We've got an integrator who fits out sheet-metal shops, one customer site at a time, and they want a vacuum gantry loader from us. At their sites, steel sheets stand on edge in a rack at one end, leaning 10 to 15 degrees back from upright, lower edge 300 mm off the floor. Two people now wrestle them flat onto a table 900 mm high. The loader has to do that alone: sheets up to 2,500 x 1,250 mm and 100 kg, smaller ones too, carried 3 m from rack to table, one a minute. The halls are dusty and the sheets can be oily. If the power fails, the sheet must stay held for five minutes.

The floor space is 7 x 3.5 m with 4.5 m headroom, including the sheet in the gripper. There's 380 V three-phase with 5 kW to spare, and air at 6 bar. The floor takes M20 anchors. It arrives in pieces, and the forklift on site lifts 1 tonne, so nothing heavier in one go. The integrator puts up their own fence, and its switches must be able to stop our machine.

We'd build about 30 a year. I'm aiming at €40,000 to the integrator, so about €28,000 to build. You know our shop: we cut, weld and machine steel. The long mill takes 2.5 m and no more, and at this number I won't pay for patterns or moulds.

---

**What the sheet asks for**

1. *Load cases.* A 100 kg sheet weighs 981 N. It is gripped almost upright, pulled off the stack, turned flat and laid down. The hardest moments are holding it upright by friction, pressing the cups onto a leaning stack, and lifting ram, gripper and sheet together, about 450 kg by estimate.

**A bridge over rack and table**

2. *Four posts and a ladder bridge.* A swinging column would hold gripper and sheet, about 240 kg, at 3 m: 7 kN·m on its foot, and the sheet would travel in an arc. A single beam would take the hanging ram as twist. Two beams with rails 1,180 mm apart turn that twist into a couple: 4.4 kN x 195 / 1,180 = 0.7 kN.

3. *Beams of 150 x 200 x 8 tube.* With about 7 kN at the middle of 5.5 m, the bending stress stays under 50 MPa, the beam's own weight included. Sag is about 4 mm if the ends are taken as hinged, which the cups' stroke absorbs.

4. *Bolted corners.* The bridge weighs about 0.75 t: 12 m of beam at 41 kg/m, plus cross members and end plates. It is one forklift load. M20 screws and spring pins join it to two welded end frames.

5. *Rail seats milled loose.* Milling the welded bridge would need a 6 m machine. Instead, pads of 2,240 and 2,400 mm fit our mill. They are levelled on set screws, screwed down and bedded in 4 mm of resin.

**A flat ram between the cups**

6. *One flat frame, 120 mm deep.* The cup cylinders stand at 300 mm pitch with 246 mm between them, so the ram fits between two cylinders of the right row when the gripper is level. The tilt cylinder's 110 mm barrel fits inside the same depth.

7. *Plates for the carriage, not a weldment.* Deck, apron and two ribs are milled as loose plates, then screwed and pinned. Welding would pull the two sets of bearing seats out of square.

**Sixteen cups that reach and draw back**

8. *Sixteen 125 mm cups, each on its own cylinder.* At 0.8 bar and friction 0.3 they hold 16 x 11,100 mm² x 0.08 x 0.3 = 4.3 kN, over four times the sheet's weight. Oil can cut a plain cup's friction to 0.1, which leaves 1.4 kN, and after five minutes without power 0.7 kN: the sheet would slide. So the cups are a kind made for oily sheet, of nitrile rubber with cleats inside the lip. After those five minutes they still press 16 x 11,100 mm² x 0.04 = 7.1 kN on the sheet, which stays if friction is over 981 / 7,100 = 0.14. Before release they must prove 0.3 on oily sheet in a test. A flow check shuts each uncovered cup, so smaller sheets work; below about 735 mm width only one row grips fully.

9. *150 mm stroke.* Each cup finds an uneven stack by itself. Drawn in, the cup lips sit 93 mm from the pivot instead of 243, which cuts the upright sheet's moment from 238 to 91 N·m.

10. *Low pressure outward.* At 6 bar the cups would press 12 kN on the stack. Regulated to 0.7 bar they press 16 x 88 N = 1.4 kN.

**What each axis needs and gets**

11. *Travel, 3.55 m.* The 1.5 kW servo with 10:1 reducer gives 4.8 x 10 x 0.95 / 0.03 = 1.52 kN at the pinion, against 1.4 kN of cup pressure. Speed is 0.94 m/s.

12. *Lift, 1.0 m.* The load needs 4.4 kN. The 3 kW servo with 20:1 reducer gives 6.0 kN rated at 0.47 m/s. Its brake holds 20 x 20 / 0.03 = 13 kN, so a counterweight is left out. The reducer sees 180 N·m rated and 360 N·m peak, to be confirmed with its supplier.

13. *Guides.* With the ram lowest, the cups push 1.76 m below the lower blocks. That puts 1.4 x 2.21 / 0.45 / 2 = 3.4 kN on each lower block. The weight of gripper and sheet, 460 mm off the ram's middle, adds about 1.2 kN. Both together are small for size 30.

14. *Tilt, 0 to 90 degrees.* A third servo with a large reducer would cost more than an air cylinder of 100 bore. At its shortest lever, about 150 mm, the cylinder gives 660 N·m against 238. A ring encoder reads the angle, and a spring-closed rod lock holds it without air.

**Power, air and a failed supply**

15. *Vacuum reserve.* A 25 l tank with a check valve sits on the carriage. A leak of 2 l/min costs 0.08 bar a minute, so 0.4 bar remains after five minutes and still holds twice the sheet at friction 0.3.

16. *Lines.* Two energy chains serve carriage and ram. One conduit takes vacuum, air and bus to the gripper's valve box, instead of a hose for every cup.

17. *Stopping.* The fence plugs into a socket on the cabinet and acts on the same safety relay as both stop buttons. Drives ramp down, brakes and rod lock close, and the vacuum stays on.

**Making it**

- Frames, ram and gripper: S235 tube, sawn and MIG welded. Thirty a year repays no castings.
- Flat plates: S235, laser cut. Joint holes are drilled or tapped after welding where distortion would move them.
- Covers, cabinet housing, guards and trays: DC01 sheet, laser cut; all but the flat panels are folded.
- Rail pads, drive plates and carriage plates: milled. The lift pads are milled on the welded ram, 2,180 mm long, so it fits our machine.
- Pinions: 16MnCr5, hobbed and case hardened. Pivot shaft and hubs: C45, turned. Stems: hardened shafting. Cup holders: 6061 aluminium, turned.
- Bought: servos, reducers, rails, blocks, racks, cylinders, bushes, cups, pump, tank, bearings, chains and electrics.

**Putting it up**

1. Stand the end frames, set the bridge on them, and screw and pin it.
2. Level and bed the pads; fit rails, rack and travel blocks.
3. Assemble the carriage and set it on its blocks; fit the buffers.
4. Bring the ram from the front. Its lower blocks are screwed on through holes in the front beam, with the carriage at its zero position.
5. Fit drives, tank, fork and tilt cylinder, then hang the gripper.
6. Fit covers, stands, cylinders, bushes and stems with cups.
7. Fit chains, cabinet and lines; test the stop circuit.

For service, two parking screws hold the ram while its motor is off. Each cup with its stem comes out downward. The cabinet's panel is wired on the bench and comes out whole.

**Check against the brief**

| Target | Verdict |
|---|---|
| 2,500 x 1,250 mm, 100 kg | Met by calculation when dry; on oily sheet to be tested, as it rests on the cleated cups' friction |
| Leaning rack to 900 mm table | Met: tilt 0 to 90 degrees; level cups reach 0.36 to 1.36 m |
| 3 m carry | Met: 3.55 m |
| One sheet a minute | To be tested; the moves add up to about 25 s |
| Five minutes without power | Not met safely while the lift hangs on one brake. The cups' hold is to be tested, dry and oily: it rests on a 2 l/min leak, and on oily sheet also on friction over 0.14 |
| 7 x 3.5 m floor | Met: 6.2 x 2.9 m with sheet |
| 4.5 m headroom | Met: 4.0 m with the ram up |
| 1 t per lift | Met: bridge 0.75 t |
| 380 V, 5 kW | To be tested; both drives at once with pump and controls need about 4.2 kW before motor losses. These and the acceleration peaks must still be worked out; if the sum passes 5 kW, travel and lift must run in turn |
| 6 bar air, M20 anchors | Met: at 6 bar the tilt gives 660 N·m against 238; each foot has four 22 mm holes for the anchors |
| Dusty halls | To be tested; ball blocks have wipers, pivot bearings and cabinet door are sealed, but the racks lie open; if dust wears them they need covers, which the model lacks |
| Fence stops the machine | Met; stopping time to be tested |
| €28,000 to build | Not costed; stock tube, air tilt and no patterns serve it, but bought parts and shop hours must be added up before release |

Trade-offs I accept:

- The cups' pressure uses 93% of the travel drive's rating, so the regulator must stay locked.
- The largest sheet has the full lift only when level. Tilted, with the cups out, it clears floor and bridge over about 920 mm of the stroke, and even at the top of that it passes only about 25 mm above the table, so it should be turned first.
- Bedding the pads adds resin and curing time to every installation.

One I don't accept: without a counterweight, the lift hangs on one brake when power fails, as the parking screws fit at one height only; that is too little above anyone who frees a sheet, so this need is missed. Before release it must get a second, independent brake that alone carries well over the 4.4 kN, which rests on an estimated weight. Still to be worked out are that weight, the brake's kind and place, how it is released, and its channel in the stop circuit. A spring-closed clamp on each lift rail would hold even if the reducer or pinion broke, and 350 mm of rail lies free between the blocks. The model doesn't have this brake yet.

design.py (build123d, millimetres) builds the pieces and their assembly, and ends with product, the parts list, where each made piece names the folder of its shop programs. Its other words: bodies: what moves as one, the first standing still; joins: how the copies of a body hold; joints: a tree, each at 0 in the pose drawn; stops: copies that meet at the end of a range; loops: pins that close a linkage; couples: gears, screws, belts and cables; cables: drawn only; order: each copy with the way it comes from, and how far; show: about six seconds of the product at work; yearly: how many are made in a year; spec: the ratings, loads, sizes and flows of such a product; drives: what moves each axis; tools: tool points with their payload; unit: two parts of one bought reducer or screw. Part 1 of 6:

FILE: design.py
"""Four-post vacuum gantry loader: a carriage on a ladder bridge, a covered ram, and a tilting gripper with sixteen cups on air cylinders."""

import math

from build123d import *


UP, DOWN, RIGHT, LEFT, BACK, FRONT = (0, 0, 1), (0, 0, -1), (1, 0, 0), (-1, 0, 0), (0, 1, 0), (0, -1, 0)
ON_FLOOR = (Align.CENTER, Align.CENTER, Align.MIN)
HANGING = (Align.CENTER, Align.CENTER, Align.MAX)


def four(x, y):
    return [(-x, -y), (x, -y), (x, y), (-x, y)]


def row(first, pitch, count):
    return [first + k * pitch for k in range(count)]


def tan(degrees):
    return math.tan(math.radians(degrees))


# Threads and screws: ISO 261, clearance holes ISO 273, heads ISO 4762 and ISO 7380. Screws on the moving links are set with thread locker.
PITCH = {3: 0.5, 4: 0.7, 5: 0.8, 6: 1, 8: 1.25, 10: 1.5, 12: 1.75, 14: 2, 16: 2, 20: 2.5}
CLEAR = {3: 3.4, 4: 4.5, 5: 5.5, 6: 6.6, 8: 9, 10: 11, 12: 13.5, 14: 15.5, 16: 17.5, 20: 22}
CAP_HEAD = {3: (5.5, 2.5), 4: (7, 3), 5: (8.5, 4), 6: (10, 5), 8: (13, 6), 10: (16, 8), 12: (18, 10), 14: (21, 12), 20: (30, 17)}  # across, key
BUTTON_HEAD = {4: (7.6, 2.2, 2.5), 5: (9.5, 2.75, 3), 6: (10.5, 3.3, 4)}  # across, high, key
SUNK_HEAD = {10: (22.4, 6), 12: (26.9, 8)}  # ISO 10642: across, key
HEX_HEAD = {8: (13, 5.3), 16: (24, 10)}  # ISO 4017: flats, high
WASHER = {10: (10.5, 20, 2), 14: (15, 28, 2.5)}  # ISO 7089: bore, across, thick
PORT, PORT_PITCH = 9.73, 0.907  # G1/8, ISO 228
BLIND = {6: (18, 5, 22), 8: (18, 6.8, 23), 10: (23, 8.5, 28)}  # blind tapped holes: depth of the thread, drill, its depth
VENT = 6  # lets the air out of a tube that is welded shut
CORNER = 5

# End frames and bridge; tubes are (width, height, wall), but the tie is (height, width, wall)
LENGTH, DEPTH, BEAM_TOP = 6000, 1300, 2420
POST, TIE, BEAM, KNEE = (250, 150, 6), (200, 250, 5), (150, 200, 8), (120, 120, 5)  # walls
PLATE = 20
BEAM_UNDER = BEAM_TOP - BEAM[1]
POST_TOP = BEAM_UNDER - 2 * PLATE
POST_LENGTH = POST_TOP - PLATE
POST_X = (LENGTH - POST[0]) / 2
FRONT_Y, REAR_Y = BEAM[0] / 2, DEPTH - BEAM[0] / 2
TIE_LENGTH = DEPTH - 2 * POST[1]
TIE_TOP = PLATE + TIE[0]
CROSS_X = 1500
KNEE_LENGTH, KNEE_ANGLE = 280, 30
KNEE_RISE = KNEE_LENGTH / (tan(KNEE_ANGLE) + tan(90 - KNEE_ANGLE))
FOOT, ANCHORS = (400, 250), four(165, 90)  # holes for M20 floor anchors
CAP, CAP_OFFSET = (590, 280), 120
CAP_ROW, CAP_COLUMNS = 110, row(-130, 170, 4)
CAP_BOLTS = [(x, CAP_ROW) for x in CAP_COLUMNS] + [(x, -CAP_ROW) for x in CAP_COLUMNS[2:]]
DOWEL, CAP_DOWELS = 12, [(295, CAP_ROW), (295, -CAP_ROW)]  # spring pins
POST_PAD, POST_PAD_Z, POST_PAD_HOLES = (120, 130, 20), 1830, four(35, 40)  # seats for optional braces
BEAM_PAD, BEAM_PAD_X, BEAM_PAD_HOLES = (240, 110, 15), 2040, four(90, 30)
END_CAP, END_CAP_INSET = 5, 3
BEAM_LENGTH = LENGTH - 2 * END_CAP
BEAM_GLAND = 16  # a lead runs through the rear beam
SPARE_XS, SPARE_Z = (-360, -325), 2375  # two tapped holes in the rear beam's inner face

TRAVEL, LIFT = (-1950, 1600), (-750, 250)
TILT, TILT_MOST = 25, 90  # from level
CUP_STROKE = 150

# Guides: size 30 profile rail and flanged ball block, ISO 12090-1
RAIL_W, RAIL_H, RAIL_WAIST, RAIL_PITCH, RAIL_END, RAIL_GRIP = 28, 26, 20, 80, 40, 14
BLOCK_W, BLOCK_H, BLOCK_L, BLOCK_STEEL, BLOCK_HOLES = 90, 42, 98, 70, four(26, 36)
PAD_T, PAD_SHOULDER = 16, 4  # each rail and rack lies on a milled seat, against a datum shoulder
RAIL_BASE = BEAM_TOP + PAD_T
TRAVEL_RAIL_X, TRAVEL_RAIL_L, TRAVEL_RAIL_YS = -2045, 4480, (45, REAR_Y)  # the butted lengths of a rail are one solid
# The bridge is too long for the mill: its pads are milled loose, levelled on set screws and bedded in resin
RAIL_PAD, RACK_PAD, PAD_EDGE, PAD_BED = (TRAVEL_RAIL_L // 2, 70), (2400, 90), 15, 4  # a rack pad carries the front rail too
PAD_STATIONS, PAD_PITCH, PAD_SCREW_Y, PAD_LEVEL_YS, PAD_COUNTERBORE = 5, 6 * RAIL_PITCH, 26, (0, 46), (15, 9)
LIFT_RAIL_Z, LIFT_RAIL_L = 2010, 1680  # the blocks stay on it with the buffers fully squeezed
LIFT_RAIL_PAD, LIFT_RACK_PAD, PAD_LAND = 40, 30, 8  # welded on, and milled on the ram

# Racks and pinions: module 3, 20 degrees, DIN 867
MODULE, TEETH, PRESSURE_ANGLE, BACKLASH = 3, 20, 20, 0.2
TOOTH_PITCH, PITCH_R = math.pi * MODULE, MODULE * TEETH / 2
RACK, RACK_HOLE_Y, RACK_HOLE_PITCH, RACK_GRIP = 29, 9, 125, 19
RACK_TO_PINION = RACK - MODULE + PITCH_R
TRAVEL_RACKS, TRAVEL_TEETH, TRAVEL_TEETH_BEHIND = 4, 106, 229
LIFT_TEETH, LIFT_TEETH_BEHIND = 126, 35
PINION_L, PINION_FACE, PINION_HUB = 56, 30, 48
SHAFT, SHAFT_L, SHAFT_SHOULDER = 32, 51, 14  # reducer output
KEY, KEY_SEAT, KEY_WAY, KEY_WAY_R = (40, 10, 8), 5, 3.3, 0.5  # DIN 6885 A
PINION_WASHER, PINION_WASHER_T, PINION_SPIGOT, PINION_SPIGOT_PLAY = 44, 6, 4, 0.1

# Servo drives: 130 flange, 110 spigot, 145 bolt circle, 22 shaft; planetary reducers of size 115
MOTOR, SPIGOT, MOTOR_FLANGE, MOTOR_SHAFT, MOTOR_SHAFT_L = 130, 110, 12, 22, 40
MOTOR_HOLES = four(145 / math.sqrt(8), 145 / math.sqrt(8))
REDUCER, REDUCER_FLANGE, ADAPTER = 115, 16, 35
REDUCER_HOLES = four(130 / math.sqrt(8), 130 / math.sqrt(8))
TRAVEL_RATIO, TRAVEL_REDUCER_L, TRAVEL_MOTOR_L = 10, 65, 180
LIFT_RATIO, LIFT_REDUCER_L, LIFT_MOTOR_L = 20, 105, 260
CLAMP_X, CLAMP_Y, CLAMP_Z = 18, 8, 17  # screw of the reducer's clamping hub
MOTOR_PLUGS, MOTOR_PLUG_L = (70, 25), 30  # power and encoder socket, from the motor's tail
MOTOR_PLUG, SENSOR_PLUG, PLUG_SCREWED = (23, 28, 60), (12, 15, 40), 8  # keyed M23 and M12 plugs: thread, across, length
DRIVE_PLATE, DRIVE_SLOTS, DRIVE_SLOT_L, DRIVE_LEAD, DRIVE_WINDOW = (200, 150, 15), four(82, 54), 15, 0.5, 120
JACK, JACK_GAP, JACK_SCREW = (40, 25, 20), 10, 40  # sets the mesh

# Ram and cover
RAM_X, RAM_Y, RAM_W, RAM_BOTTOM, RAM_TOP = 370, -150, 740, 1515, 3695
RAM_TUBE = (80, 120, 4)
RAM_LEFT, RAM_RIGHT = RAM_X - RAM_W / 2, RAM_X + RAM_W / 2
RAM_FRONT, RAM_BACK = RAM_Y - RAM_TUBE[1] / 2, RAM_Y + RAM_TUBE[1] / 2
STILE_XS = (RAM_LEFT + RAM_TUBE[0] / 2, RAM_RIGHT - RAM_TUBE[0] / 2)
RAM_CUT = 315  # the corner that is cut off at 45 degrees
RAM_KNEE_Z, LEFT_STILE_Z = RAM_BOTTOM + RAM_CUT, RAM_BOTTOM + END_CAP
RUNG_ZS, RUNG_L, TOP_RUNG_Z = (2200, 2550, 3100), RAM_W - 2 * RAM_TUBE[0], RAM_TOP - RAM_TUBE[0] / 2
RAM_TIE, RAM_TIE_X = (450, 80, 12), 10  # closes the frame at the fork, behind the tilt cylinder
COVER_T, COVER_SEAM, COVER_GAP, COVER_EDGE = 2, RUNG_ZS[1], 2, 20
UPPER_SCREW_ZS, LOWER_SCREW_ZS = row(2590, 255, 5), row(1605, 255, 4)
DIAGONAL_SCREW, GLAND_ALONG = 400, 180  # from the diagonal's upper corner
CONDUIT, CONDUIT_THREAD, CONDUIT_PITCH, CONDUIT_NUT, CONDUIT_KNEE = 28.5, 32, 1.5, 35, 22  # corrugated polyamide conduit NW 23
CONDUIT_GLAND_BORE, CONDUIT_SOCKET = 26, (CONDUIT + 0.5, 20)
CONDUIT_THREAD_L, RAM_GROMMET, GROMMET_LIP = 10, (40, 35, 27), 3
LIFT_RAIL_BASE = RAM_BACK + PAD_T
STOP_XS, STOP_BLOCK, STOP_HOLES = (RAM_X - 125, RAM_X + 125), (80, 60, 50), [(-26, 0), (26, 0)]
PARKING_SCREW = (16, 110)  # run in under a rung, the two hold the ram while its motor is off
LUG, LUG_HOLE_Y, LUG_NOSE = (60, 130, 20), 28, 24
DOWN_BUFFER, UP_BUFFER = (50, 75), (50, 50)  # two of each; an overrun downward at full speed and load brings 300 J

# Carriage: flat plates, milled loose, then screwed and pinned together
DECK_T, SEAT, SEAT_ROOM, SEAT_CORNER = 15, 2, (8, 5), 7  # milled seats for the blocks
DECK_UNDER = RAIL_BASE + BLOCK_H - SEAT
DECK_TOP = DECK_UNDER + DECK_T
APRON_W, APRON_Z, APRON_H = 830, 2320, 550
APRON_FRONT = LIFT_RAIL_BASE + BLOCK_H - SEAT
APRON_BACK, APRON_TOP = APRON_FRONT + DECK_T, APRON_Z + APRON_H
DECK_LEFT, DECK_RIGHT, DECK_REAR = RAM_X - APRON_W / 2, RAM_X + APRON_W / 2, 1285
TANK, TANK_AT, TANK_AXIS, TANK_HOLES = (246, 600), (390, 770), 150, four(140, 180)  # the vacuum reserve
TANK_FOOT, TANK_PORT_X, TANK_PORT_YS = (320, 50, 4), -150, (70, -70)  # from the pump, to the gripper
DECK_WINDOW_W, DECK_WINDOW_R, DECK_WINDOWS = 540, 25, ((-260, 110), (0, 310), (260, 110))  # under the tank: place and length
MOTOR_EAR, MAST_EAR, EAR_SLOPE = (-260, 66, 295), (-110, 1185), 65
GUARD, GUARD_H, GUARD_T = (136, 91), 50, 2  # round each pinion
TRAVEL_PINION_X, TRAVEL_PINION_Y, LIFT_PINION_Z = -150, 156, 2700
LIFT_BLOCK_ZS, KEY_HOLE = (2365, 2815), 20  # at travel 0 the lower blocks are screwed on through holes in the front beam
RIB_T, RIB_INSET, RIB_HEAD, RIB_KNEE, RIB_TAIL = 20, 10, 120, 600, 140
RIB_L, RIB_H = DECK_REAR - APRON_BACK - RIB_INSET, APRON_TOP - DECK_TOP - RIB_INSET
RIB_WINDOWS = ([(180, 50), (560, 50), (560, 110), (180, 290)], [(640, 50), (1140, 50), (1140, 100), (640, 100)])
RIB_FOOT_SCREWS, RIB_FOOT_PINS = (40, 100, 300, 600, 900, 1200), (200, 1100)  # from the apron
RIB_FACE_SCREWS, RIB_FACE_PINS = row(60, 90, 4), (105, 285)  # from the deck
RIB_CLAMPS, CARRIAGE_PIN, PIN_DRILL = [(90, 300), (160, 30), (600, 80), (1250, 80)], 8, 18  # holes that hold the rib on the mill; spring pins
EDGE_SCREW_XS = row(RAM_X - 240, 160, 4)  # draw the apron onto the deck's milled edge
RIB_XS = (DECK_LEFT + RIB_INSET, DECK_RIGHT - RIB_INSET - RIB_T)
SENSOR, SENSOR_L, SENSOR_GAP = 12, 62, 2  # M12 x 1, IEC 60947-5-2
TRAVEL_SENSOR_XS, TRAVEL_SENSOR_Y = (140, 200, 540), 1180  # home, left limit, right limit
LIFT_SENSORS = ((130, 2740), (130, 2800), (170, 2845))  # home, upper limit, lower limit
FLAG, FLAG_EARLY = (100, 20, PAD_T), 25  # a limit switch trips this far before its buffer and stays on
HUB_BOX, HUB_BOX_AT, HUB_BOX_HOLES = (160, 50, 25), (220, 330), [(-70, 0), (70, 0)]

# Travel buffers
BUFFER, BUFFER_Z = (80, 120), 2585
BUFFER_BASE, BUFFER_BASE_BACK = (210, 110, 15), 15
BUFFER_HOLES = [(x, y) for x in row(40, 65, 3) for y in (-38, 38)]
BUFFER_POST, BUFFER_GUSSET = (100, 190, 15), (145, 130, 10)

# Energy chains: width, height, link pitch, bend radius
TRAVEL_CHAIN, LIFT_CHAIN = (120, 50, 65, 250), (70, 40, 45, 100)
CHAIN_WALL, CHAIN_TAB, CHAIN_TAB_T, CHAIN_LYING = 8, 70, 4, 6  # side plate, end link, its walls, links that stay in the tray
CHAIN_Y, CHAIN_BEND_X, CHAIN_RUNS = 1420, 720, (1420, 860)  # fixed and moving run
CHAIN_HOLES, CHAIN_HOLE_BACK = (-25, 25), 45
MAST, MAST_L, MAST_PLATE, MAST_LAND = (60, 60, 4), 640, 8, 8
MAST_X = RIB_XS[0] - MAST[0] / 2
MAST_FOOT, MAST_HOLES, LIFT_MAST_HOLES = 15, four(16, 16), [(0, -10), (0, 10)]
CABLE_ARM, CABLE_ARM_ZS = (190, 5, 25), (280, 470)  # the cables come down the mast tied to these
TRAY_FLOOR = DECK_TOP + MAST_L + MAST_PLATE - 2 * TRAVEL_CHAIN[3]
CHAIN_BEND_Z = TRAY_FLOOR + TRAVEL_CHAIN[1] / 2 + TRAVEL_CHAIN[3]
TRAY, TRAY_L, TRAY_T, TRAY_HOLE = (128, 55), 1100, 2, 200
TRAY_XS = row(CHAIN_BEND_X - CHAIN_RUNS[0] - CHAIN_HOLE_BACK + TRAY_HOLE - 2 * TRAY_L, TRAY_L, 4)
TRAY_BRACKET_XS = [x + s for x in TRAY_XS for s in (TRAY_HOLE, TRAY_L - TRAY_HOLE)]
TRAY_BRACKET, TRAY_BRACKET_T, TRAY_BRACKET_R, TRAY_BRACKET_ZS = (60, 185, 340), 6, 6, (2320, 2380)
LIFT_CHAIN_X, LIFT_CHAIN_Y, LIFT_CHAIN_Z, LIFT_CHAIN_RUNS = 590, 130, 3025, (180, 590)
LIFT_CHAIN_HOLES = (35, 55)
LIFT_MAST, LIFT_MAST_L, CHAIN_ARM = (20, 40), 790, (140, 40, 8)
GUIDE, GUIDE_LIP, GUIDE_L, GUIDE_T, GUIDE_PLAY = (248, 70), 14, 690, 2, 2  # keeps the hanging chain from swinging
CHAIN_ARM_Z = LIFT_CHAIN_Z + LIFT_CHAIN_RUNS[1] + sum(LIFT_CHAIN_HOLES) / 2
APRON_NOTCH, APRON_NOTCH_DEPTH = 24, 45  # the chain arm dips into it while the lift buffers are squeezed
SADDLE, SADDLE_L, SADDLE_T, DECK_SADDLE_X, DECK_SADDLE_YS = (100, 26), 30, 3, 38, (600, 900)  # the cables are tied to these
DUCT, DUCT_Z, DUCT_L, DUCT_T = (160, 40), 1300, 600, 2

# Tilt fork and drive
PIVOT_X, PIVOT_Z, PIVOT_SHAFT = -90, 1355, 40
# Nothing on the ram reaches further toward the sheet than the hubs, 65; drawn in and sucked flat, the cups hold it at 83
PILLOW_H, PILLOW_L, PILLOW_W, PILLOW_TAP, PILLOW_BOLTS, PILLOW_V = 49.2, 116, 54, 25, 84, 200  # UCPA208, tapped base
FORK_PLATE, FORK_REACH, FORK_WEB, FORK_SHOULDER, FORK_GUSSET, FORK_GUSSET_V = (150, 470), 65, 320, 80, (80, 75, 10), 140
FORK_TOP = PIVOT_Z + PILLOW_H + PLATE
ENCODER_V, ENCODER_RING, ENCODER_GAP, ENCODER_HOLES = 100, (70, 16), 1, [(-13, 0), (13, 0)]  # reads the tilt at the shaft
ENCODER_HEAD = (40, 24, PILLOW_H - ENCODER_RING[0] / 2 - ENCODER_GAP)
RAM_FLANGE, RAM_FLANGE_Z, RAM_FLANGE_HOLES = (200, 140), 1595, four(82, 48)
TILT_BORE, TILT_ROD, TILT_STROKE, TILT_BARREL, TILT_CAP = 100, 25, 300, 110, 45  # ISO 15552
TILT_BODY, TILT_TAIL, TILT_NOSE, TILT_THREAD, TILT_PISTON = 138 + TILT_STROKE, 41, 51, 40, 48
ROD_LOCK, ROD_LOCK_L, ROD_LOCK_PORT = 90, 95, -26  # springs clamp the rod, air frees it
EYE_PIN, EYE_W, EYE_R, EYE_L, EYE_SCREWED = 20, 25, 25, 77, 30  # ISO 8139
TILT_SHUT = TILT_TAIL + TILT_BODY + ROD_LOCK_L + TILT_NOSE + TILT_THREAD - EYE_SCREWED + EYE_L
TILT_ANCHOR, TILT_PIN = (380, 2095), (195, 83)  # on the ram; on the gripper. The stroke ends at level and at upright.
EAR_T, EAR_GAP, EAR_R, ANCHOR_EAR_W, LEVER_EAR_W = 12, 26, 22, 100, 46
SHOULDER_L, SHOULDER_THREAD = EAR_GAP + 2 * EAR_T, 22  # the nut seats on the shoulder, and does not draw the ears in
TILT_VALVE, TILT_VALVE_Z, TILT_VALVE_HOLES = (150, 70, 35), 2065, [(-62, 0), (62, 0)]
TILT_VALVE_PORTS, TILT_VALVE_BOSS = [(40, 0), (5, 0), (-30, 0), (-12, 23)], 12  # cap end, rod end, air onward, rod lock

# Gripper, about its pivot: u across, v along the pivot, w toward the cylinders
FRAME_TUBE, FRAME_U, FRAME_TOP, FRAME_L = (80, 60, 3), 195, 25, 2300
FRAME_W, FRAME_MID, FRAME_IN = 2 * FRAME_U + FRAME_TUBE[1], FRAME_TOP - FRAME_TUBE[0] / 2, FRAME_U - FRAME_TUBE[1] / 2
CUP_U, CUP_VS = 305, row(-1050, 300, 8)
CHEEK_V, CHEEK_T, CHEEK_H, CHEEK_BORE = 250, 15, 64, 60  # the cheeks are bored loose, and welded in on a mandrel through both bores
HUB, HUB_T, HUB_BORE, HUB_HOLES = 130, 15, 35, four(37, 37)
HUB_WASHER, HUB_WASHER_T, HUB_PLAY, SHAFT_PLAY, SHAFT_TAP, SHAFT_DRILL = 84, 6, 0.15, 0.015, 24, 30  # the hubs find their line on the shaft before they are tightened
SHAFT_END = CHEEK_V + CHEEK_T + HUB_T - 1
STAND_PAD = (50, 2220, 6)  # takes the threads of the stands
STAND_W = FRAME_TOP + STAND_PAD[2]
STAND, STAND_L, STAND_T, STAND_LAND, STAND_HOLES, STAND_FOOT = (60, 60, 2), 230, 8, 5, four(15, 45), 110
STAND_X, STAND_NOSE = FRAME_U - CUP_U, 30
CYLINDER_W = STAND_W + 2 * STAND_T + STAND_L
CYLINDER, CYLINDER_L, CYLINDER_BORE, CYLINDER_END, CYLINDER_HOLES = 54, 45 + CUP_STROKE, 40, 15, four(19, 19)  # ISO 21287
CYLINDER_CAP, DRIVER_HOLE = 22, 9  # a long driver reaches the cylinder screws through the foot
ROD, ROD_NOSE, ROD_THREAD, ROD_SCREWED, ROD_PASS = 12, 7, 19, 13, 30  # M10 x 1.25
FLOAT_L, FLOAT_STUD, FLOAT_FLATS = 34, 14, 17
STEM, STEM_L, STEM_TAP, STEM_DRILL, STEM_FLATS, STEM_FLAT_L = 20, 245, 22, 28, 17, 10  # the flats stay above the bush
FLOAT_TOP = CYLINDER_W - CUP_STROKE - ROD_NOSE - ROD_THREAD + ROD_SCREWED
STEM_TOP = FLOAT_TOP - FLOAT_L
BUSH, BUSH_L, BUSH_FLANGE, BUSH_FLANGE_T, BUSH_HOLES = 32, 80, 42, 8, four(15.2, 15.2)  # LMKC20UU, the long kind: it bears the sheet's moment when that stands upright
HOLDER, HOLDER_FLATS, HOLDER_L, HOLDER_STUD, HOLDER_PORT, HOLDER_TAP, HOLDER_ROOM = 38, 34, 32, 18, 22, 15, 25
HOLDER_RELIEF, HOLDER_NECK, HOLDER_PORT_TAP, HOLDER_PORT_DRILL = 4, 9.4, 8, 13
HOLDER_W = STEM_TOP - STEM_L - HOLDER_L
SWIVEL, SWIVEL_L, FLOW_VALVE_L = 30, 20, 18
CUP_W = HOLDER_W - SWIVEL_L
CUP, CUP_H, CUP_STUD = 125, 26, 12
AIR_MAIN, TUBE, ELBOW_RISE, ELBOW_REACH = 10, 8, 14, 24
TEE, TEE_V, TEE_LANES, TEE_SCREW_W, TEE_BORE = (40, 16), 62, (-2, -16, -30), -44, TUBE + 0.2
CROSSOVER_V, VALVE_BOX_V = -900, -300
VALVE_BOX, VALVE_BOX_U, VALVE_BOX_WALL, VALVE_BOX_LID = (160, 250, 100), 345, 3, 20  # its back is on the bracket, its lid faces outward
VALVE_BOX_GLAND, VALVE_BOX_TUBES, VALVE_BOX_EXHAUST = (60, 40), (25, 45, 65), 45  # the gland above the floor; all from the back
TERMINAL, TERMINAL_Y, TERMINAL_FOOT, TERMINAL_HOLES = (112, 100, 70), 55, (140, 8), four(63, 35)
BOX_BRACKET, OUTRIGGER_SLOT = (150, 240, 5), (70, 24)
EXHAUST, EXHAUST_PITCH, SILENCER = 13.16, 1.337, (17, 28)  # G1/4, ISO 228
OUTRIGGER_HOLES = [(FRAME_U, v) for v in (-55, 0, 55)]

# Cabinet
CABINET, CABINET_Y, SHEET, BEND_R = (230, 510, 1000), 555, 1.5, 2
CABINET_X = -POST_X + POST[0] / 2  # its back
CABINET_FLOOR, CABINET_LIP, CABINET_BOLTS = 3, 25, [(x, y) for x in (-180, -50) for y in (-200, 0, 200)]
CABINET_Z = TIE_TOP + CABINET_FLOOR
ROOF, ROOF_DROP = (240, 522), 14
STAY, STAY_AT = (30, 15), (-30, 979)  # steadies the cabinet's top from the rear post
STAY_L = DEPTH - POST[1] - CABINET_Y - CABINET[1] / 2
SILL, SILL_L = (15, 30), CABINET[1] - 2 * CABINET_LIP  # above and below, these close the lips to a frame for the seal
DOOR_D, DOOR_GAP, DOOR_H, DOOR_SWING, HINGE_ZS, HINGE = 12, 3, 990, 120, (150, 850), (12, 30)
HINGE_PIN, HINGE_PLAY, HINGE_STUD = 7, 0.5, 9  # a nut on each pin keeps the door from being lifted off
DOOR_SEAL, DOOR_SEAL_INSET = (12, 17), 8  # hollow section: width and free height; the shut door squeezes it by a fifth
BUZZER_AT = (120, 225)
LOCK_AT, LOCK, STOP_BUTTON_AT, STOP_BUTTON, SCREEN_AT, SCREEN = (-205, 0), 19, (0, 185), 22, (0, 330), (190, 135)  # from the door's middle
SCREEN_DEPTH, SCREEN_HOLES = 34, four(SCREEN[0] / 2 + 8, SCREEN[1] / 2 - 10)
PANEL, PANEL_T, PANEL_BOSS, PANEL_Z, PANEL_HOLES = (420, 900), 4, (16, 22), 500, four(190, 425)  # wired on the bench, then screwed in
DIN_ZS, DIN_L, DIN_HOLES = (330, 760), 400, (-190, 190)  # TH35, EN 60715
SERVO_DRIVE, SERVO_DRIVE_YS, SERVO_DRIVE_Z, SERVO_DRIVE_HOLES = (85, 180, 170), (-70, 70), 550, (-100, 100)
EARTH_AT, DOOR_EARTH_AT, FRAME_EARTH_AT = (-150, 170), (150, -330), (-130, 110)  # earth points on panel, door and end frame
EARTH_STUD, EARTH_LUG, EARTH_LUG_T, EARTH_WASHER_T, EARTH_WINDOW = (5, 12), 28, 1, 0.6, (80, 20)
ISOLATOR_AT, ISOLATOR, ISOLATOR_HOLES = (-105, 560), 12, (-50, 50)
GLAND, GLAND_PITCH, GLAND_X, GLAND_ZS, MAINS_AT = 20, 1.5, -190, row(920, -35, 9), (-105, 120)
GUARD_SOCKET_AT = (GLAND_X, 955)
FILTER_AT, FILTER_HOLES = (-90, 520), (-35, 35)
FAN, FAN_T, FAN_AT, FAN_HOLES = 120, 25, (-100, 240), four(52.5, 52.5)
EXIT_FILTER_AT, EXIT_FILTER_T = (FAN_AT[0], 840), 14
LOUVRES, LOUVRE = row(FAN_AT[1] - 40, 16, 6) + row(EXIT_FILTER_AT[1] - 40, 16, 6), (110, 6)  # the fan blows in below, the warm air leaves above
MAINS_PLUG, MAINS_PLUG_AT = (70, 150), (-3120, 640)

# Vacuum pump on the bridge's left end
PUMP_X, PUMP_Y, PUMP_PLATE, PUMP_HOLES, PUMP_AXIS, PUMP_FOOT = -2840, 280, (150, 200, 12), four(50, 80), 68, 10

# The lift's braking resistor on the rear beam, and a second stop button behind the right front post
RESISTOR, RESISTOR_X, RESISTOR_FOOT, RESISTOR_HOLES = (290, 100, 110), -2600, (340, 2), four(158, 30)
STOP_BOX, STOP_BOX_AT, STOP_BOX_LUG, STOP_BOX_HOLES, STOP_LEAD, BUTTON_PLATE = (70, 70, 55), (2935, 1200), 4, [(-22, -44), (22, 44)], 6, (80, 110, 8)
CABLE_TAB, CABLE_TAB_T, CABLE_TAB_HOLE, POST_TAB_ZS, TIE_TAB_YS = 25, 2, 6, (1450, 1850), (350, 900)  # the button's lead is tied to these


# Sections and cutters

def tube_section(width, height, wall):
    """Cold-formed hollow section, EN 10219."""
    with BuildSketch() as section:
        RectangleRounded(width, height, 2 * wall)
        RectangleRounded(width - 2 * wall, height - 2 * wall, wall, mode=Mode.SUBTRACT)
    return section.sketch


def bent_section(points, thickness, radius):
    """Sheet whose outside runs through the points, turning left at each."""
    with BuildSketch() as section:
        with BuildLine():
            FilletPolyline(*points, radius=radius + thickness)
            offset(amount=thickness, side=Side.LEFT)
        make_face()
    return section.sketch


def channel(width, height):
    return [(-width / 2, height), (-width / 2, 0), (width / 2, 0), (width / 2, height)]


def blind_hole(thread, depth, core, core_depth):
    """A tapped hole from z = 0 down, with the drilled hole under it."""
    with BuildPart() as hole:
        with BuildSketch(Plane.XZ):
            Polygon((0, 0), (0, -core_depth - 0.3 * core), (core / 2, -core_depth), (core / 2, -depth), (thread / 2, -depth), (thread / 2, 0), align=None)
        revolve(axis=Axis.Z)
    return hole.part


def at(x, y, z, up=UP, along=None):
    """A place whose own z points up, and whose own x points along."""
    return Plane((x, y, z), x_dir=along or (BACK if abs(up[0]) == 1 else RIGHT), z_dir=up).location


def rail_holes(length):
    return row(RAIL_END, RAIL_PITCH, length // RAIL_PITCH)


def rack_holes(teeth):
    count = int(teeth * TOOTH_PITCH - 60) // RACK_HOLE_PITCH + 1
    return row(round((teeth * TOOTH_PITCH - (count - 1) * RACK_HOLE_PITCH) / 2), RACK_HOLE_PITCH, count)


def drilled_plate(size, holes=(), hole=0):
    """A rectangular plate on z = 0 with one pattern of holes."""
    with BuildPart() as part:
        with BuildSketch():
            RectangleRounded(size[0], size[1], CORNER)
        extrude(amount=size[2])
        if holes:
            with Locations(*holes):
                Hole(hole / 2)
    return part.part


def gusset(length, height, thickness):
    """A triangular rib, sniped at its root to clear the weld."""
    toe = 10
    with BuildPart() as part:
        with BuildSketch():
            Polygon((toe, 0), (length, 0), (length, toe), (toe, height), (0, height), (0, toe), align=None)
        extrude(amount=thickness)
    return part.part


def pan(length, width, depth):
    """A sheet with its four edges folded up; the corners stay open."""
    bend = BEND_R + SHEET
    with BuildPart() as part:
        extrude(Plane.YZ * bent_section(channel(width, depth), SHEET, BEND_R), amount=length / 2 - bend, both=True)
        extrude(Plane.XZ * bent_section(channel(length, depth), SHEET, BEND_R), amount=width / 2 - bend, both=True)
    return part.part


# End frames

def make_post():
    with BuildPart() as part:
        extrude(tube_section(*POST), amount=POST_LENGTH)
    return part.part


def make_tie():
    with BuildPart() as part:
        extrude(Plane.ZX * tube_section(*TIE), amount=TIE_LENGTH / 2, both=True)
        with Locations((0, 0, -TIE[0] / 2)):
            Hole(VENT / 2, 2 * TIE[2])
    return part.part


def make_cabinet_tie():
    with BuildPart() as part:
        add(make_tie())
        with Locations(*[(CABINET_X + POST_X + x, CABINET_Y - DEPTH / 2 + y, TIE[0] / 2) for x, y in [*CABINET_BOLTS, FRAME_EARTH_AT]]):
            Hole(5 / 2, 2 * TIE[2])
    return part.part


def make_knee():
    with BuildPart() as part:
        extrude(Plane.YZ * Pos(KNEE[0] / 2 - KNEE_RISE, 0) * tube_section(*KNEE), amount=KNEE_LENGTH, both=True)
        with BuildSketch():
            Polygon((0, 0), (-KNEE_RISE / tan(KNEE_ANGLE), -KNEE_RISE), (KNEE_RISE * tan(KNEE_ANGLE), -KNEE_RISE), align=None)
        extrude(amount=KNEE[1], both=True, mode=Mode.INTERSECT)
    return part.part


def make_foot_plate():
    return drilled_plate((*FOOT, PLATE), [*ANCHORS, (0, 0)], CLEAR[20])


def joint_plate(bolt_hole):
    with BuildPart() as part:
        with BuildSketch():
            with Locations((CAP_OFFSET, 0)):
                RectangleRounded(*CAP, CORNER)
        extrude(amount=PLATE)
        with Locations(*CAP_BOLTS):
            Hole(bolt_hole / 2)
        with Locations(*CAP_DOWELS):
            Hole(DOWEL / 2)
    return part.part


def make_cap_plate():
    return joint_plate(20)


def make_bridge_plate():
    return joint_plate(CLEAR[20])


def make_post_pad():
    return drilled_plate(POST_PAD, POST_PAD_HOLES, 12)


def make_cabinet_stay():
    with BuildPart() as part:
        Box(*STAY, STAY_L, align=HANGING)
        add(blind_hole(6, *BLIND[6]), mode=Mode.SUBTRACT)
    return part.part


def make_button_plate():
    return drilled_plate(BUTTON_PLATE, STOP_BOX_HOLES, 5)


DUCT_LINE = channel(*DUCT)


def make_cable_duct():
    with BuildPart() as part:
        extrude(bent_section(DUCT_LINE, DUCT_T, BEND_R), amount=DUCT_L)
    return part.part


CABLE_TAB_LINE = [(0, CABLE_TAB), (0, 0), (CABLE_TAB, 0)]


def make_cable_tab():
    with BuildPart() as part:
        extrude(bent_section(CABLE_TAB_LINE, CABLE_TAB_T, BEND_R), amount=CABLE_TAB / 2, both=True)
        with Locations(at(0, CABLE_TAB - 1.5 * CABLE_TAB_HOLE, 0, LEFT)):
            Hole(CABLE_TAB_HOLE / 2)
    return part.part


# Bridge

RIGHT_BUFFER_X = RIB_XS[1] + RIB_T + TRAVEL[1] + BUFFER[1]
LEFT_BUFFER_X = MAST_X - MAST[0] / 2 + TRAVEL[0] - BUFFER[1]  # on the rear beam
RAIL_PAD_XS = row(TRAVEL_RAIL_X, RAIL_PAD[0], 2)
RACK_PAD_XS = row(TRAVEL_RAIL_X + TRAVEL_RAIL_L - 2 * RACK_PAD[0], RACK_PAD[0], 2)
RACK_BACK = TRAVEL_PINION_Y - RACK_TO_PINION - TRAVEL_RAIL_YS[0]  # from the front rail's middle


def pad_stations(size, starts=(0,)):
    """Where pads are levelled and screwed down."""
    return [start + x for start in starts for x in row((size[0] - (PAD_STATIONS - 1) * PAD_PITCH) / 2, PAD_PITCH, PAD_STATIONS)]


def make_front_beam():
    with BuildPart() as part:
        extrude(Plane.YZ * tube_section(*BEAM), amount=BEAM_LENGTH / 2, both=True)
        with Locations(*[(RIGHT_BUFFER_X + x, y, BEAM[1] / 2) for x, y in BUFFER_HOLES],
                       *[(x, TRAVEL_RAIL_YS[0] + PAD_SCREW_Y - FRONT_Y, BEAM[1] / 2) for x in pad_stations(RACK_PAD, RACK_PAD_XS)]):
            Hole(8 / 2, 2 * BEAM[2])
        with Locations(*[at(x, 0, LIFT_BLOCK_ZS[0] - BEAM_TOP + BEAM[1] / 2, BACK, UP) for x in STILE_XS]), Locations(*BLOCK_HOLES):
            Hole(KEY_HOLE / 2, BEAM[0])
    return part.part


def make_rear_beam():
    with BuildPart() as part:
        extrude(Plane.YZ * tube_section(*BEAM), amount=BEAM_LENGTH / 2, both=True)
        with Locations(*[(LEFT_BUFFER_X - x, y, BEAM[1] / 2) for x, y in BUFFER_HOLES], *[(x, PAD_SCREW_Y, BEAM[1] / 2) for x in pad_stations(RAIL_PAD, RAIL_PAD_XS)]):
            Hole(8 / 2, 2 * BEAM[2])
        with Locations((RESISTOR_X, 0, BEAM[1] / 2)), Locations(*RESISTOR_HOLES):
            Hole(6 / 2, 2 * BEAM[2])
        with Locations(*[at(x, -BEAM[0] / 2, SPARE_Z - BEAM_TOP + BEAM[1] / 2, FRONT) for x in SPARE_XS]):
            Hole(12 / 2, 2 * BEAM[2])
        with Locations(*[at(x, BEAM[0] / 2, z - BEAM_TOP + BEAM[1] / 2, BACK) for x in TRAY_BRACKET_XS for z in TRAY_BRACKET_ZS]):
            Hole(8 / 2, 2 * BEAM[2])
    return part.part


def end_cap(tube, hole=VENT):
    with BuildPart() as part:
        with BuildSketch():
            inset = min(END_CAP_INSET, tube[2] / 2)
            RectangleRounded(tube[0] - 2 * inset, tube[1] - 2 * inset, 2 * tube[2] - inset)
        extrude(amount=END_CAP)
        Hole(hole / 2)
    return part.part


def make_beam_cap():
    return end_cap(BEAM)


def make_gland_cap():
    return end_cap(BEAM, BEAM_GLAND)


def make_beam_pad():
    return drilled_plate(BEAM_PAD, BEAM_PAD_HOLES, 12)


TRAVEL_RACK_X = TRAVEL_PINION_X - TRAVEL_TEETH_BEHIND * TOOTH_PITCH
LIFT_RACK_Z = LIFT_PINION_Z - LIFT_TEETH_BEHIND * TOOTH_PITCH
TRAVEL_RACK_HOLES = [x + s for x in row(0, TRAVEL_TEETH * TOOTH_PITCH, TRAVEL_RACKS) for s in rack_holes(TRAVEL_TEETH)]  # its butted lengths are one solid


def travel_pad(size, start, rack_xs=()):
    """z = 0 is the seat, y = 0 the rail's middle; the land is the shoulder of both the rail and the rack."""
    length, width = size
    holes = [(TRAVEL_RAIL_X + x - start, 0) for x in rail_holes(TRAVEL_RAIL_L)] + [(TRAVEL_RACK_X + x - start, RACK_BACK + RACK_HOLE_Y) for x in rack_xs]
    with BuildPart() as part:
        with Locations((0, -PAD_EDGE, PAD_BED - PAD_T)):
            Box(length, width, PAD_T - PAD_BED, align=Align.MIN)
        with Locations((0, RAIL_W / 2)):
            Box(length, RACK_BACK - RAIL_W / 2, PAD_SHOULDER, align=Align.MIN)
        with Locations(*[(x, y) for x, y in holes if 0 < x < length], *[(x, y) for x in pad_stations(size) for y in PAD_LEVEL_YS]):
            Hole(8 / 2, PAD_T)
        with Locations(*[(x, PAD_SCREW_Y, PAD_SHOULDER) for x in pad_stations(size)]):
            CounterBoreHole(CLEAR[8] / 2, PAD_COUNTERBORE[0] / 2, PAD_COUNTERBORE[1], 2 * PAD_T)
    return part.part


def make_travel_rail_pad():
    return travel_pad(RAIL_PAD, RAIL_PAD_XS[0])


def make_left_rack_pad():
    return travel_pad(RACK_PAD, RACK_PAD_XS[0], TRAVEL_RACK_HOLES)


def make_right_rack_pad():
    return travel_pad(RACK_PAD, RACK_PAD_XS[1], TRAVEL_RACK_HOLES)


def make_flag():
    with BuildPart() as part:
        Box(*FLAG, align=ON_FLOOR)
    return part.part


def make_pump_plate():
    return drilled_plate(PUMP_PLATE, PUMP_HOLES, 8)


def make_buffer_base():
    with BuildPart() as part:
        with BuildSketch():
            with Locations((BUFFER_BASE[0] / 2 - BUFFER_BASE_BACK, 0)):
                RectangleRounded(*BUFFER_BASE[:2], CORNER)
        extrude(amount=BUFFER_BASE[2])
        with Locations(*BUFFER_HOLES):
            Hole(CLEAR[8] / 2)
    return part.part


def make_buffer_post():
    with BuildPart() as part:
        with BuildSketch() as outline:
            Rectangle(*BUFFER_POST[:2], align=(Align.CENTER, Align.MIN))
            chamfer(outline.vertices().group_by(Axis.Y)[-1], 20)
        extrude(amount=BUFFER_POST[2])
        with Locations((0, BUFFER_Z - BEAM_TOP - BUFFER_BASE[2])):
            Hole(12 / 2)
    return part.part


def make_buffer_gusset():
    return gusset(*BUFFER_GUSSET)


TRAY_LINE = channel(*TRAY)
TRAY_BRACKET_LINE = [(TRAY_BRACKET[1], 0), (0, 0), (0, -TRAY_BRACKET[2])]


def make_tray():
    with BuildPart() as part:
        extrude(Plane.YZ * bent_section(TRAY_LINE, TRAY_T, BEND_R), amount=TRAY_L)
        with Locations(*[(x, y) for x in (TRAY_HOLE, TRAY_L - TRAY_HOLE) for y in CHAIN_HOLES]):
            Hole(CLEAR[6] / 2, 2 * TRAY_T)
    return part.part


def make_tray_bracket():
    with BuildPart() as part:
        extrude(Plane.YZ * bent_section(TRAY_BRACKET_LINE, TRAY_BRACKET_T, TRAY_BRACKET_R), amount=TRAY_BRACKET[0] / 2, both=True)
        with Locations(*[(0, CHAIN_Y - DEPTH + y) for y in CHAIN_HOLES]):
            Hole(6 / 2, 2 * TRAY_BRACKET_T)
        with Locations(*[at(0, 0, z - TRAY_FLOOR + TRAY_T, BACK) for z in TRAY_BRACKET_ZS]):
            Hole(CLEAR[8] / 2, 2 * TRAY_BRACKET_T)
    return part.part


# Carriage

TRAVEL_BLOCKS = [(x, y) for y in TRAVEL_RAIL_YS for x in STILE_XS]
LIFT_BLOCKS = [(x, z) for x in STILE_XS for z in LIFT_BLOCK_ZS]
SEAT_SIZE = (BLOCK_STEEL + 2 * SEAT_ROOM[0], BLOCK_W + 2 * SEAT_ROOM[1])
# The blocks of the front rail and of the left rail bear against one wall of their seats; the others find their place on their rail
TRAVEL_SEATS = [(x, y + SEAT_ROOM[1] * (y == TRAVEL_RAIL_YS[0])) for x, y in TRAVEL_BLOCKS]
LIFT_SEATS = [(x + SEAT_ROOM[1] * (x == STILE_XS[0]), z - APRON_Z) for x, z in LIFT_BLOCKS]
LIFT_CHAIN_SIDE = LIFT_CHAIN_X + LIFT_CHAIN[0] / 2
LIFT_MAST_AT = (LIFT_CHAIN_SIDE + LIFT_MAST[0] / 2, LIFT_CHAIN_Y + LIFT_CHAIN[3])
MAST_SCREWS = [(x + u, y + v) for (x, y), holes in (((MAST_X, REAR_Y), MAST_HOLES), (LIFT_MAST_AT, LIFT_MAST_HOLES)) for u, v in holes]
STOP_Z = APRON_TOP - STOP_BLOCK[1] / 2


def on_ribs(places, start):
    return [(x + RIB_T / 2, start + s) for x in RIB_XS for s in places]


def make_deck():
    with BuildPart() as part:
        with BuildSketch():
            Polygon((DECK_LEFT, APRON_BACK), (DECK_RIGHT, APRON_BACK), (DECK_RIGHT, DECK_REAR), (MAST_EAR[0], DECK_REAR), MAST_EAR,
                    (DECK_LEFT, MAST_EAR[1] - EAR_SLOPE), (DECK_LEFT, MOTOR_EAR[2] + EAR_SLOPE), (DECK_LEFT - EAR_SLOPE, MOTOR_EAR[2]), (MOTOR_EAR[0], MOTOR_EAR[2]),
                    MOTOR_EAR[:2], (DECK_LEFT, MOTOR_EAR[1]), align=None)
            for y, length in DECK_WINDOWS:
                with Locations(TANK_AT), Locations((0, y)):
                    RectangleRounded(DECK_WINDOW_W, length, DECK_WINDOW_R, mode=Mode.SUBTRACT)
            with Locations((TRAVEL_PINION_X, TRAVEL_PINION_Y)):
                RectangleRounded(DRIVE_WINDOW, DRIVE_WINDOW, 2 * CORNER, mode=Mode.SUBTRACT)
        extrude(amount=DECK_T)
        with BuildSketch():
            with Locations(*TRAVEL_SEATS):
                RectangleRounded(*SEAT_SIZE, SEAT_CORNER)
        extrude(amount=SEAT, mode=Mode.SUBTRACT)
        with Locations(*TRAVEL_BLOCKS), Locations(*BLOCK_HOLES):
            Hole(CLEAR[10] / 2)
        with Locations((TRAVEL_PINION_X, TRAVEL_PINION_Y)), Locations(*DRIVE_SLOTS):
            Hole(10 / 2)
        with Locations(*[(x, TRAVEL_SENSOR_Y) for x in TRAVEL_SENSOR_XS]):
            Hole(SENSOR / 2)
        with Locations(HUB_BOX_AT), Locations(*HUB_BOX_HOLES):
            Hole(5 / 2)
        with Locations(TANK_AT), Locations(*TANK_HOLES):
            Hole(8 / 2)
        with Locations(*on_ribs(RIB_FOOT_SCREWS, APRON_BACK)):
            Hole(CLEAR[10] / 2)
        with Locations(*on_ribs(RIB_FOOT_PINS, APRON_BACK)):
            Hole(CARRIAGE_PIN / 2)
        with Locations(*MAST_SCREWS):
            Hole(CLEAR[8] / 2)
        with Locations(*[at(x, APRON_BACK, DECK_T / 2, FRONT) for x in EDGE_SCREW_XS]):
            add(blind_hole(6, *BLIND[6]), mode=Mode.SUBTRACT)
    return part.part


def make_apron():
    """The upright plate that hangs before the front beam; z = 0 is its back."""
    with BuildPart() as part:
        with BuildSketch():
            with Locations((RAM_X, APRON_H / 2)):
                RectangleRounded(APRON_W, APRON_H, CORNER)
            with Locations((RAM_X, LIFT_PINION_Z - APRON_Z)):
                RectangleRounded(DRIVE_WINDOW, DRIVE_WINDOW, 2 * CORNER, mode=Mode.SUBTRACT)
            with Locations((LIFT_CHAIN_SIDE + CHAIN_ARM[2] / 2, APRON_H)):
                RectangleRounded(APRON_NOTCH, 2 * APRON_NOTCH_DEPTH, CORNER, mode=Mode.SUBTRACT)
        extrude(amount=DECK_T)
        blocks = [Pos(x, z - APRON_Z) * Rot(0, 0, 90) for x, z in LIFT_BLOCKS]
        with BuildSketch(Plane.XY.offset(DECK_T)):
            with Locations(*LIFT_SEATS):
                RectangleRounded(*SEAT_SIZE, SEAT_CORNER, rotation=90)
        extrude(amount=-SEAT, mode=Mode.SUBTRACT)
        with Locations(*blocks), Locations(*BLOCK_HOLES):
            Hole(CLEAR[10] / 2)
        with Locations(Pos(RAM_X, LIFT_PINION_Z - APRON_Z) * Rot(0, 0, 90)), Locations(*DRIVE_SLOTS):
            Hole(10 / 2)
        with Locations(*[(x, z - APRON_Z) for x, z in LIFT_SENSORS]):
            Hole(SENSOR / 2)
        with Locations(*[(x, STOP_Z - APRON_Z) for x in STOP_XS]):
            Hole(CLEAR[PARKING_SCREW[0]] / 2)
            with Locations(*STOP_HOLES):
                Hole(CLEAR[10] / 2)
        with Locations((0, 0, DECK_T)), Locations(*on_ribs(RIB_FACE_SCREWS, DECK_TOP - APRON_Z)):
            CounterSinkHole(CLEAR[10] / 2, SUNK_HEAD[10][0] / 2, counter_sink_angle=90)
        with Locations(*on_ribs(RIB_FACE_PINS, DECK_TOP - APRON_Z)):
            Hole(CARRIAGE_PIN / 2)
        with Locations(*[(x, DECK_UNDER + DECK_T / 2 - APRON_Z) for x in EDGE_SCREW_XS]):
            Hole(CLEAR[6] / 2)
    return part.part


def make_rib():
    """x = 0 bears on the apron, y = 0 on the deck."""
    with BuildPart() as part:
        with BuildSketch() as outline:
            Polygon((0, 0), (RIB_L, 0), (RIB_L, RIB_TAIL), (RIB_KNEE, RIB_TAIL), (RIB_HEAD, RIB_H), (0, RIB_H), align=None)
            for window in RIB_WINDOWS:
                Polygon(*window, align=None, mode=Mode.SUBTRACT)
            fillet([corner for window in outline.face().inner_wires() for corner in window.vertices()], 3 * CORNER)
        extrude(amount=RIB_T)
        with Locations(*RIB_CLAMPS):
            Hole(CLEAR[8] / 2)
        with Locations(*[at(s, 0, RIB_T / 2, FRONT) for s in RIB_FOOT_SCREWS], *[at(0, s, RIB_T / 2, LEFT) for s in RIB_FACE_SCREWS]):
            add(blind_hole(10, *BLIND[10]), mode=Mode.SUBTRACT)
        with Locations(*[at(s, 0, RIB_T / 2, FRONT) for s in RIB_FOOT_PINS], *[at(0, s, RIB_T / 2, LEFT) for s in RIB_FACE_PINS]):
            Hole(CARRIAGE_PIN / 2, PIN_DRILL)
            with Locations((0, 0, -PIN_DRILL)):
                Cone(0, CARRIAGE_PIN / 2, 0.3 * CARRIAGE_PIN, align=HANGING, mode=Mode.SUBTRACT)
    return part.part


def make_mast_foot():
    return drilled_plate((*MAST[:2], MAST_FOOT), MAST_HOLES, 8)


def make_travel_mast():
    with BuildPart() as part:
        extrude(tube_section(*MAST), amount=MAST_L - MAST_FOOT)
    return part.part


def make_mast_plate():
    """Cut back where the chain bends down from it."""
    pin_x, lane = CHAIN_BEND_X - CHAIN_RUNS[1] - MAST_X, CHAIN_Y - REAR_Y
    screws_x, land = pin_x - CHAIN_HOLE_BACK, MAST[0] / 2 + MAST_LAND
    left, rear = screws_x - 30, lane + TRAVEL_CHAIN[0] / 2
    with BuildPart() as part:
        with BuildSketch() as outline:
            Polygon((left, -land), (land, -land), (land, land), (pin_x, rear - TRAVEL_CHAIN[0] - MAST_LAND), (pin_x, rear), (left, rear), align=None)
            fillet(outline.vertices(), CORNER)
        extrude(amount=MAST_PLATE)
        with Locations(*[(screws_x, lane + y) for y in CHAIN_HOLES], (0, 0)):
            Hole(6 / 2)
    return part.part


def make_cable_arm():
    with BuildPart() as part:
        Box(*CABLE_ARM, align=(Align.MIN, Align.MAX, Align.CENTER))
    return part.part


def make_lift_mast():
    with BuildPart() as part:
        Box(*LIFT_MAST, LIFT_MAST_L, align=ON_FLOOR)
        with Locations(*[at(-LIFT_MAST[0] / 2, 0, LIFT_CHAIN_Z + LIFT_CHAIN_RUNS[0] + s - DECK_TOP, LEFT) for s in LIFT_CHAIN_HOLES]):
            Hole(6 / 2, LIFT_MAST[0])
        with Locations(*[at(x, y, 0, DOWN) for x, y in LIFT_MAST_HOLES]):
            add(blind_hole(8, *BLIND[8]), mode=Mode.SUBTRACT)
    return part.part


GUIDE_LINE = [*channel(*GUIDE)[:-1], (GUIDE[0] / 2, GUIDE_LIP)]  # only a lip toward the ram, where the cables run down


def make_chain_guide():
    with BuildPart() as part:
        extrude(bent_section(GUIDE_LINE, GUIDE_T, BEND_R), amount=GUIDE_L, dir=UP)
    return part.part


GUARD_LINE = channel(*GUARD)


def make_pinion_guard():
    with BuildPart() as part:
        extrude(bent_section(GUARD_LINE, GUARD_T, BEND_R), amount=GUARD_H, dir=UP)
    return part.part


def make_guard_floor():
    with BuildPart() as part:
        with BuildSketch():
            RectangleRounded(*GUARD, BEND_R + GUARD_T, align=(Align.CENTER, Align.MIN))
        extrude(amount=GUARD_T)
    return part.part


SADDLE_LINE = channel(*SADDLE)


def make_cable_saddle():
    with BuildPart() as part:
        extrude(bent_section(SADDLE_LINE, SADDLE_T, SADDLE_T), amount=SADDLE_L, dir=UP)
    return part.part


def make_stop_block():
    with BuildPart() as part:
        Box(*STOP_BLOCK, align=HANGING)
        with Locations(*STOP_HOLES):
            add(blind_hole(10, *BLIND[10]), mode=Mode.SUBTRACT)
        Hole(PARKING_SCREW[0] / 2)
    return part.part

def make_jack_block():
    with BuildPart() as part:
        Box(*JACK, align=(Align.CENTER, Align.MIN, Align.MIN))
        with Locations((0, DRIVE_PLATE[2] * 2 / 3)):
            Hole(8 / 2)
    return part.part


def make_drive_plate():
    with BuildPart() as part:
        with BuildSketch():
            RectangleRounded(*DRIVE_PLATE[:2], CORNER)
            with Locations(*DRIVE_SLOTS):
                SlotOverall(DRIVE_SLOT_L, CLEAR[10], rotation=90, mode=Mode.SUBTRACT)
        extrude(amount=-DRIVE_PLATE[2])
        CounterSinkHole(SPIGOT / 2, SPIGOT / 2 + DRIVE_LEAD, counter_sink_angle=90)
        with Locations(*REDUCER_HOLES):
            Hole(CLEAR[8] / 2)
    return part.part


def gear_section():
    """Involute spur teeth; a tooth points along x. The roots are drawn without the hob's tip radius."""
    base, root, tip = PITCH_R * math.cos(math.radians(PRESSURE_ANGLE)), PITCH_R - 1.25 * MODULE, PITCH_R + MODULE
    involute = lambda r: math.tan(math.acos(base / r)) - math.acos(base / r)
    half = lambda r: (TOOTH_PITCH / 2 - BACKLASH) / (2 * PITCH_R) + involute(PITCH_R) - involute(max(r, base))
    polar = lambda r, a: (r * math.cos(a), r * math.sin(a))
    radii, step = [base + (tip - base) * (k / 5) ** 1.5 for k in range(6)], 2 * math.pi / TEETH
    with BuildSketch() as section:
        with BuildLine():
            for a in row(0, step, TEETH):
                for side in (-1, 1):
                    Line(polar(root, a + side * half(root)), polar(base, a + side * half(base)))
                    Spline(*[polar(r, a + side * half(r)) for r in radii])
                ThreePointArc(polar(tip, a - half(tip)), polar(tip, a), polar(tip, a + half(tip)))
                ThreePointArc(polar(root, a + half(root)), polar(root, a + step / 2), polar(root, a + step - half(root)))
        make_face()
    return section.sketch


def make_pinion():
    with BuildPart() as part:
        extrude(gear_section(), amount=PINION_FACE, dir=UP)
        Cylinder(PINION_HUB / 2, PINION_L, align=ON_FLOOR)
        with Locations((0, 0, PINION_L)):
            CounterSinkHole(SHAFT / 2, SHAFT / 2 + 1, counter_sink_angle=90)
        with BuildSketch():
            RectangleRounded(SHAFT / 2 + KEY_WAY, KEY[1], KEY_WAY_R, align=(Align.MIN, Align.CENTER))
        extrude(amount=PINION_L, mode=Mode.SUBTRACT)
    return part.part


def make_pinion_washer():
    with BuildPart() as part:
        Cylinder(PINION_WASHER / 2, PINION_WASHER_T, align=HANGING)
        Cylinder(SHAFT / 2 - PINION_SPIGOT_PLAY, PINION_WASHER_T + PINION_SPIGOT, align=HANGING)
        CounterSinkHole(CLEAR[12] / 2, SUNK_HEAD[12][0] / 2, counter_sink_angle=90)
    return part.part


# Ram

HALF_TUBE = RAM_TUBE[0] / 2
KNEE_MITRE = 22.5
DIAGONAL_L, DIAGONAL_END = (RAM_CUT - END_CAP) * math.sqrt(2), RAM_TUBE[0] * math.sqrt(2)
LIFT_RACK_PAD_L = TOP_RUNG_Z - RUNG_ZS[0]
DIAGONAL = Pos(RAM_RIGHT, RAM_Y, RAM_KNEE_Z) * Rot(0, 45, 0) * Pos(-HALF_TUBE, 0, 0)
DIAGONAL_HOLE = (DIAGONAL * Pos(HALF_TUBE - COVER_EDGE, 0, -DIAGONAL_SCREW)).position
UPPER_SCREWS = [(x, z) for x in (RAM_LEFT + COVER_EDGE, RAM_RIGHT - COVER_EDGE) for z in UPPER_SCREW_ZS]
LOWER_SCREWS = [(RAM_LEFT + COVER_EDGE, z) for z in LOWER_SCREW_ZS] + [(RAM_RIGHT - COVER_EDGE, z) for z in LOWER_SCREW_ZS[1:]] + [(DIAGONAL_HOLE.X, DIAGONAL_HOLE.Z)]


def make_left_stile():
    length = RAM_TOP - LEFT_STILE_Z
    with BuildPart() as part:
        extrude(tube_section(*RAM_TUBE), amount=length)
        split(bisect_by=Plane((0, 0, length - HALF_TUBE), z_dir=(1, 0, 1)), keep=Keep.BOTTOM)
        with Locations(*[at(COVER_EDGE - HALF_TUBE, -RAM_TUBE[1] / 2, z - LEFT_STILE_Z, FRONT) for z in LOWER_SCREW_ZS + UPPER_SCREW_ZS]):
            Hole(4 / 2, 2 * RAM_TUBE[2])
    return part.part
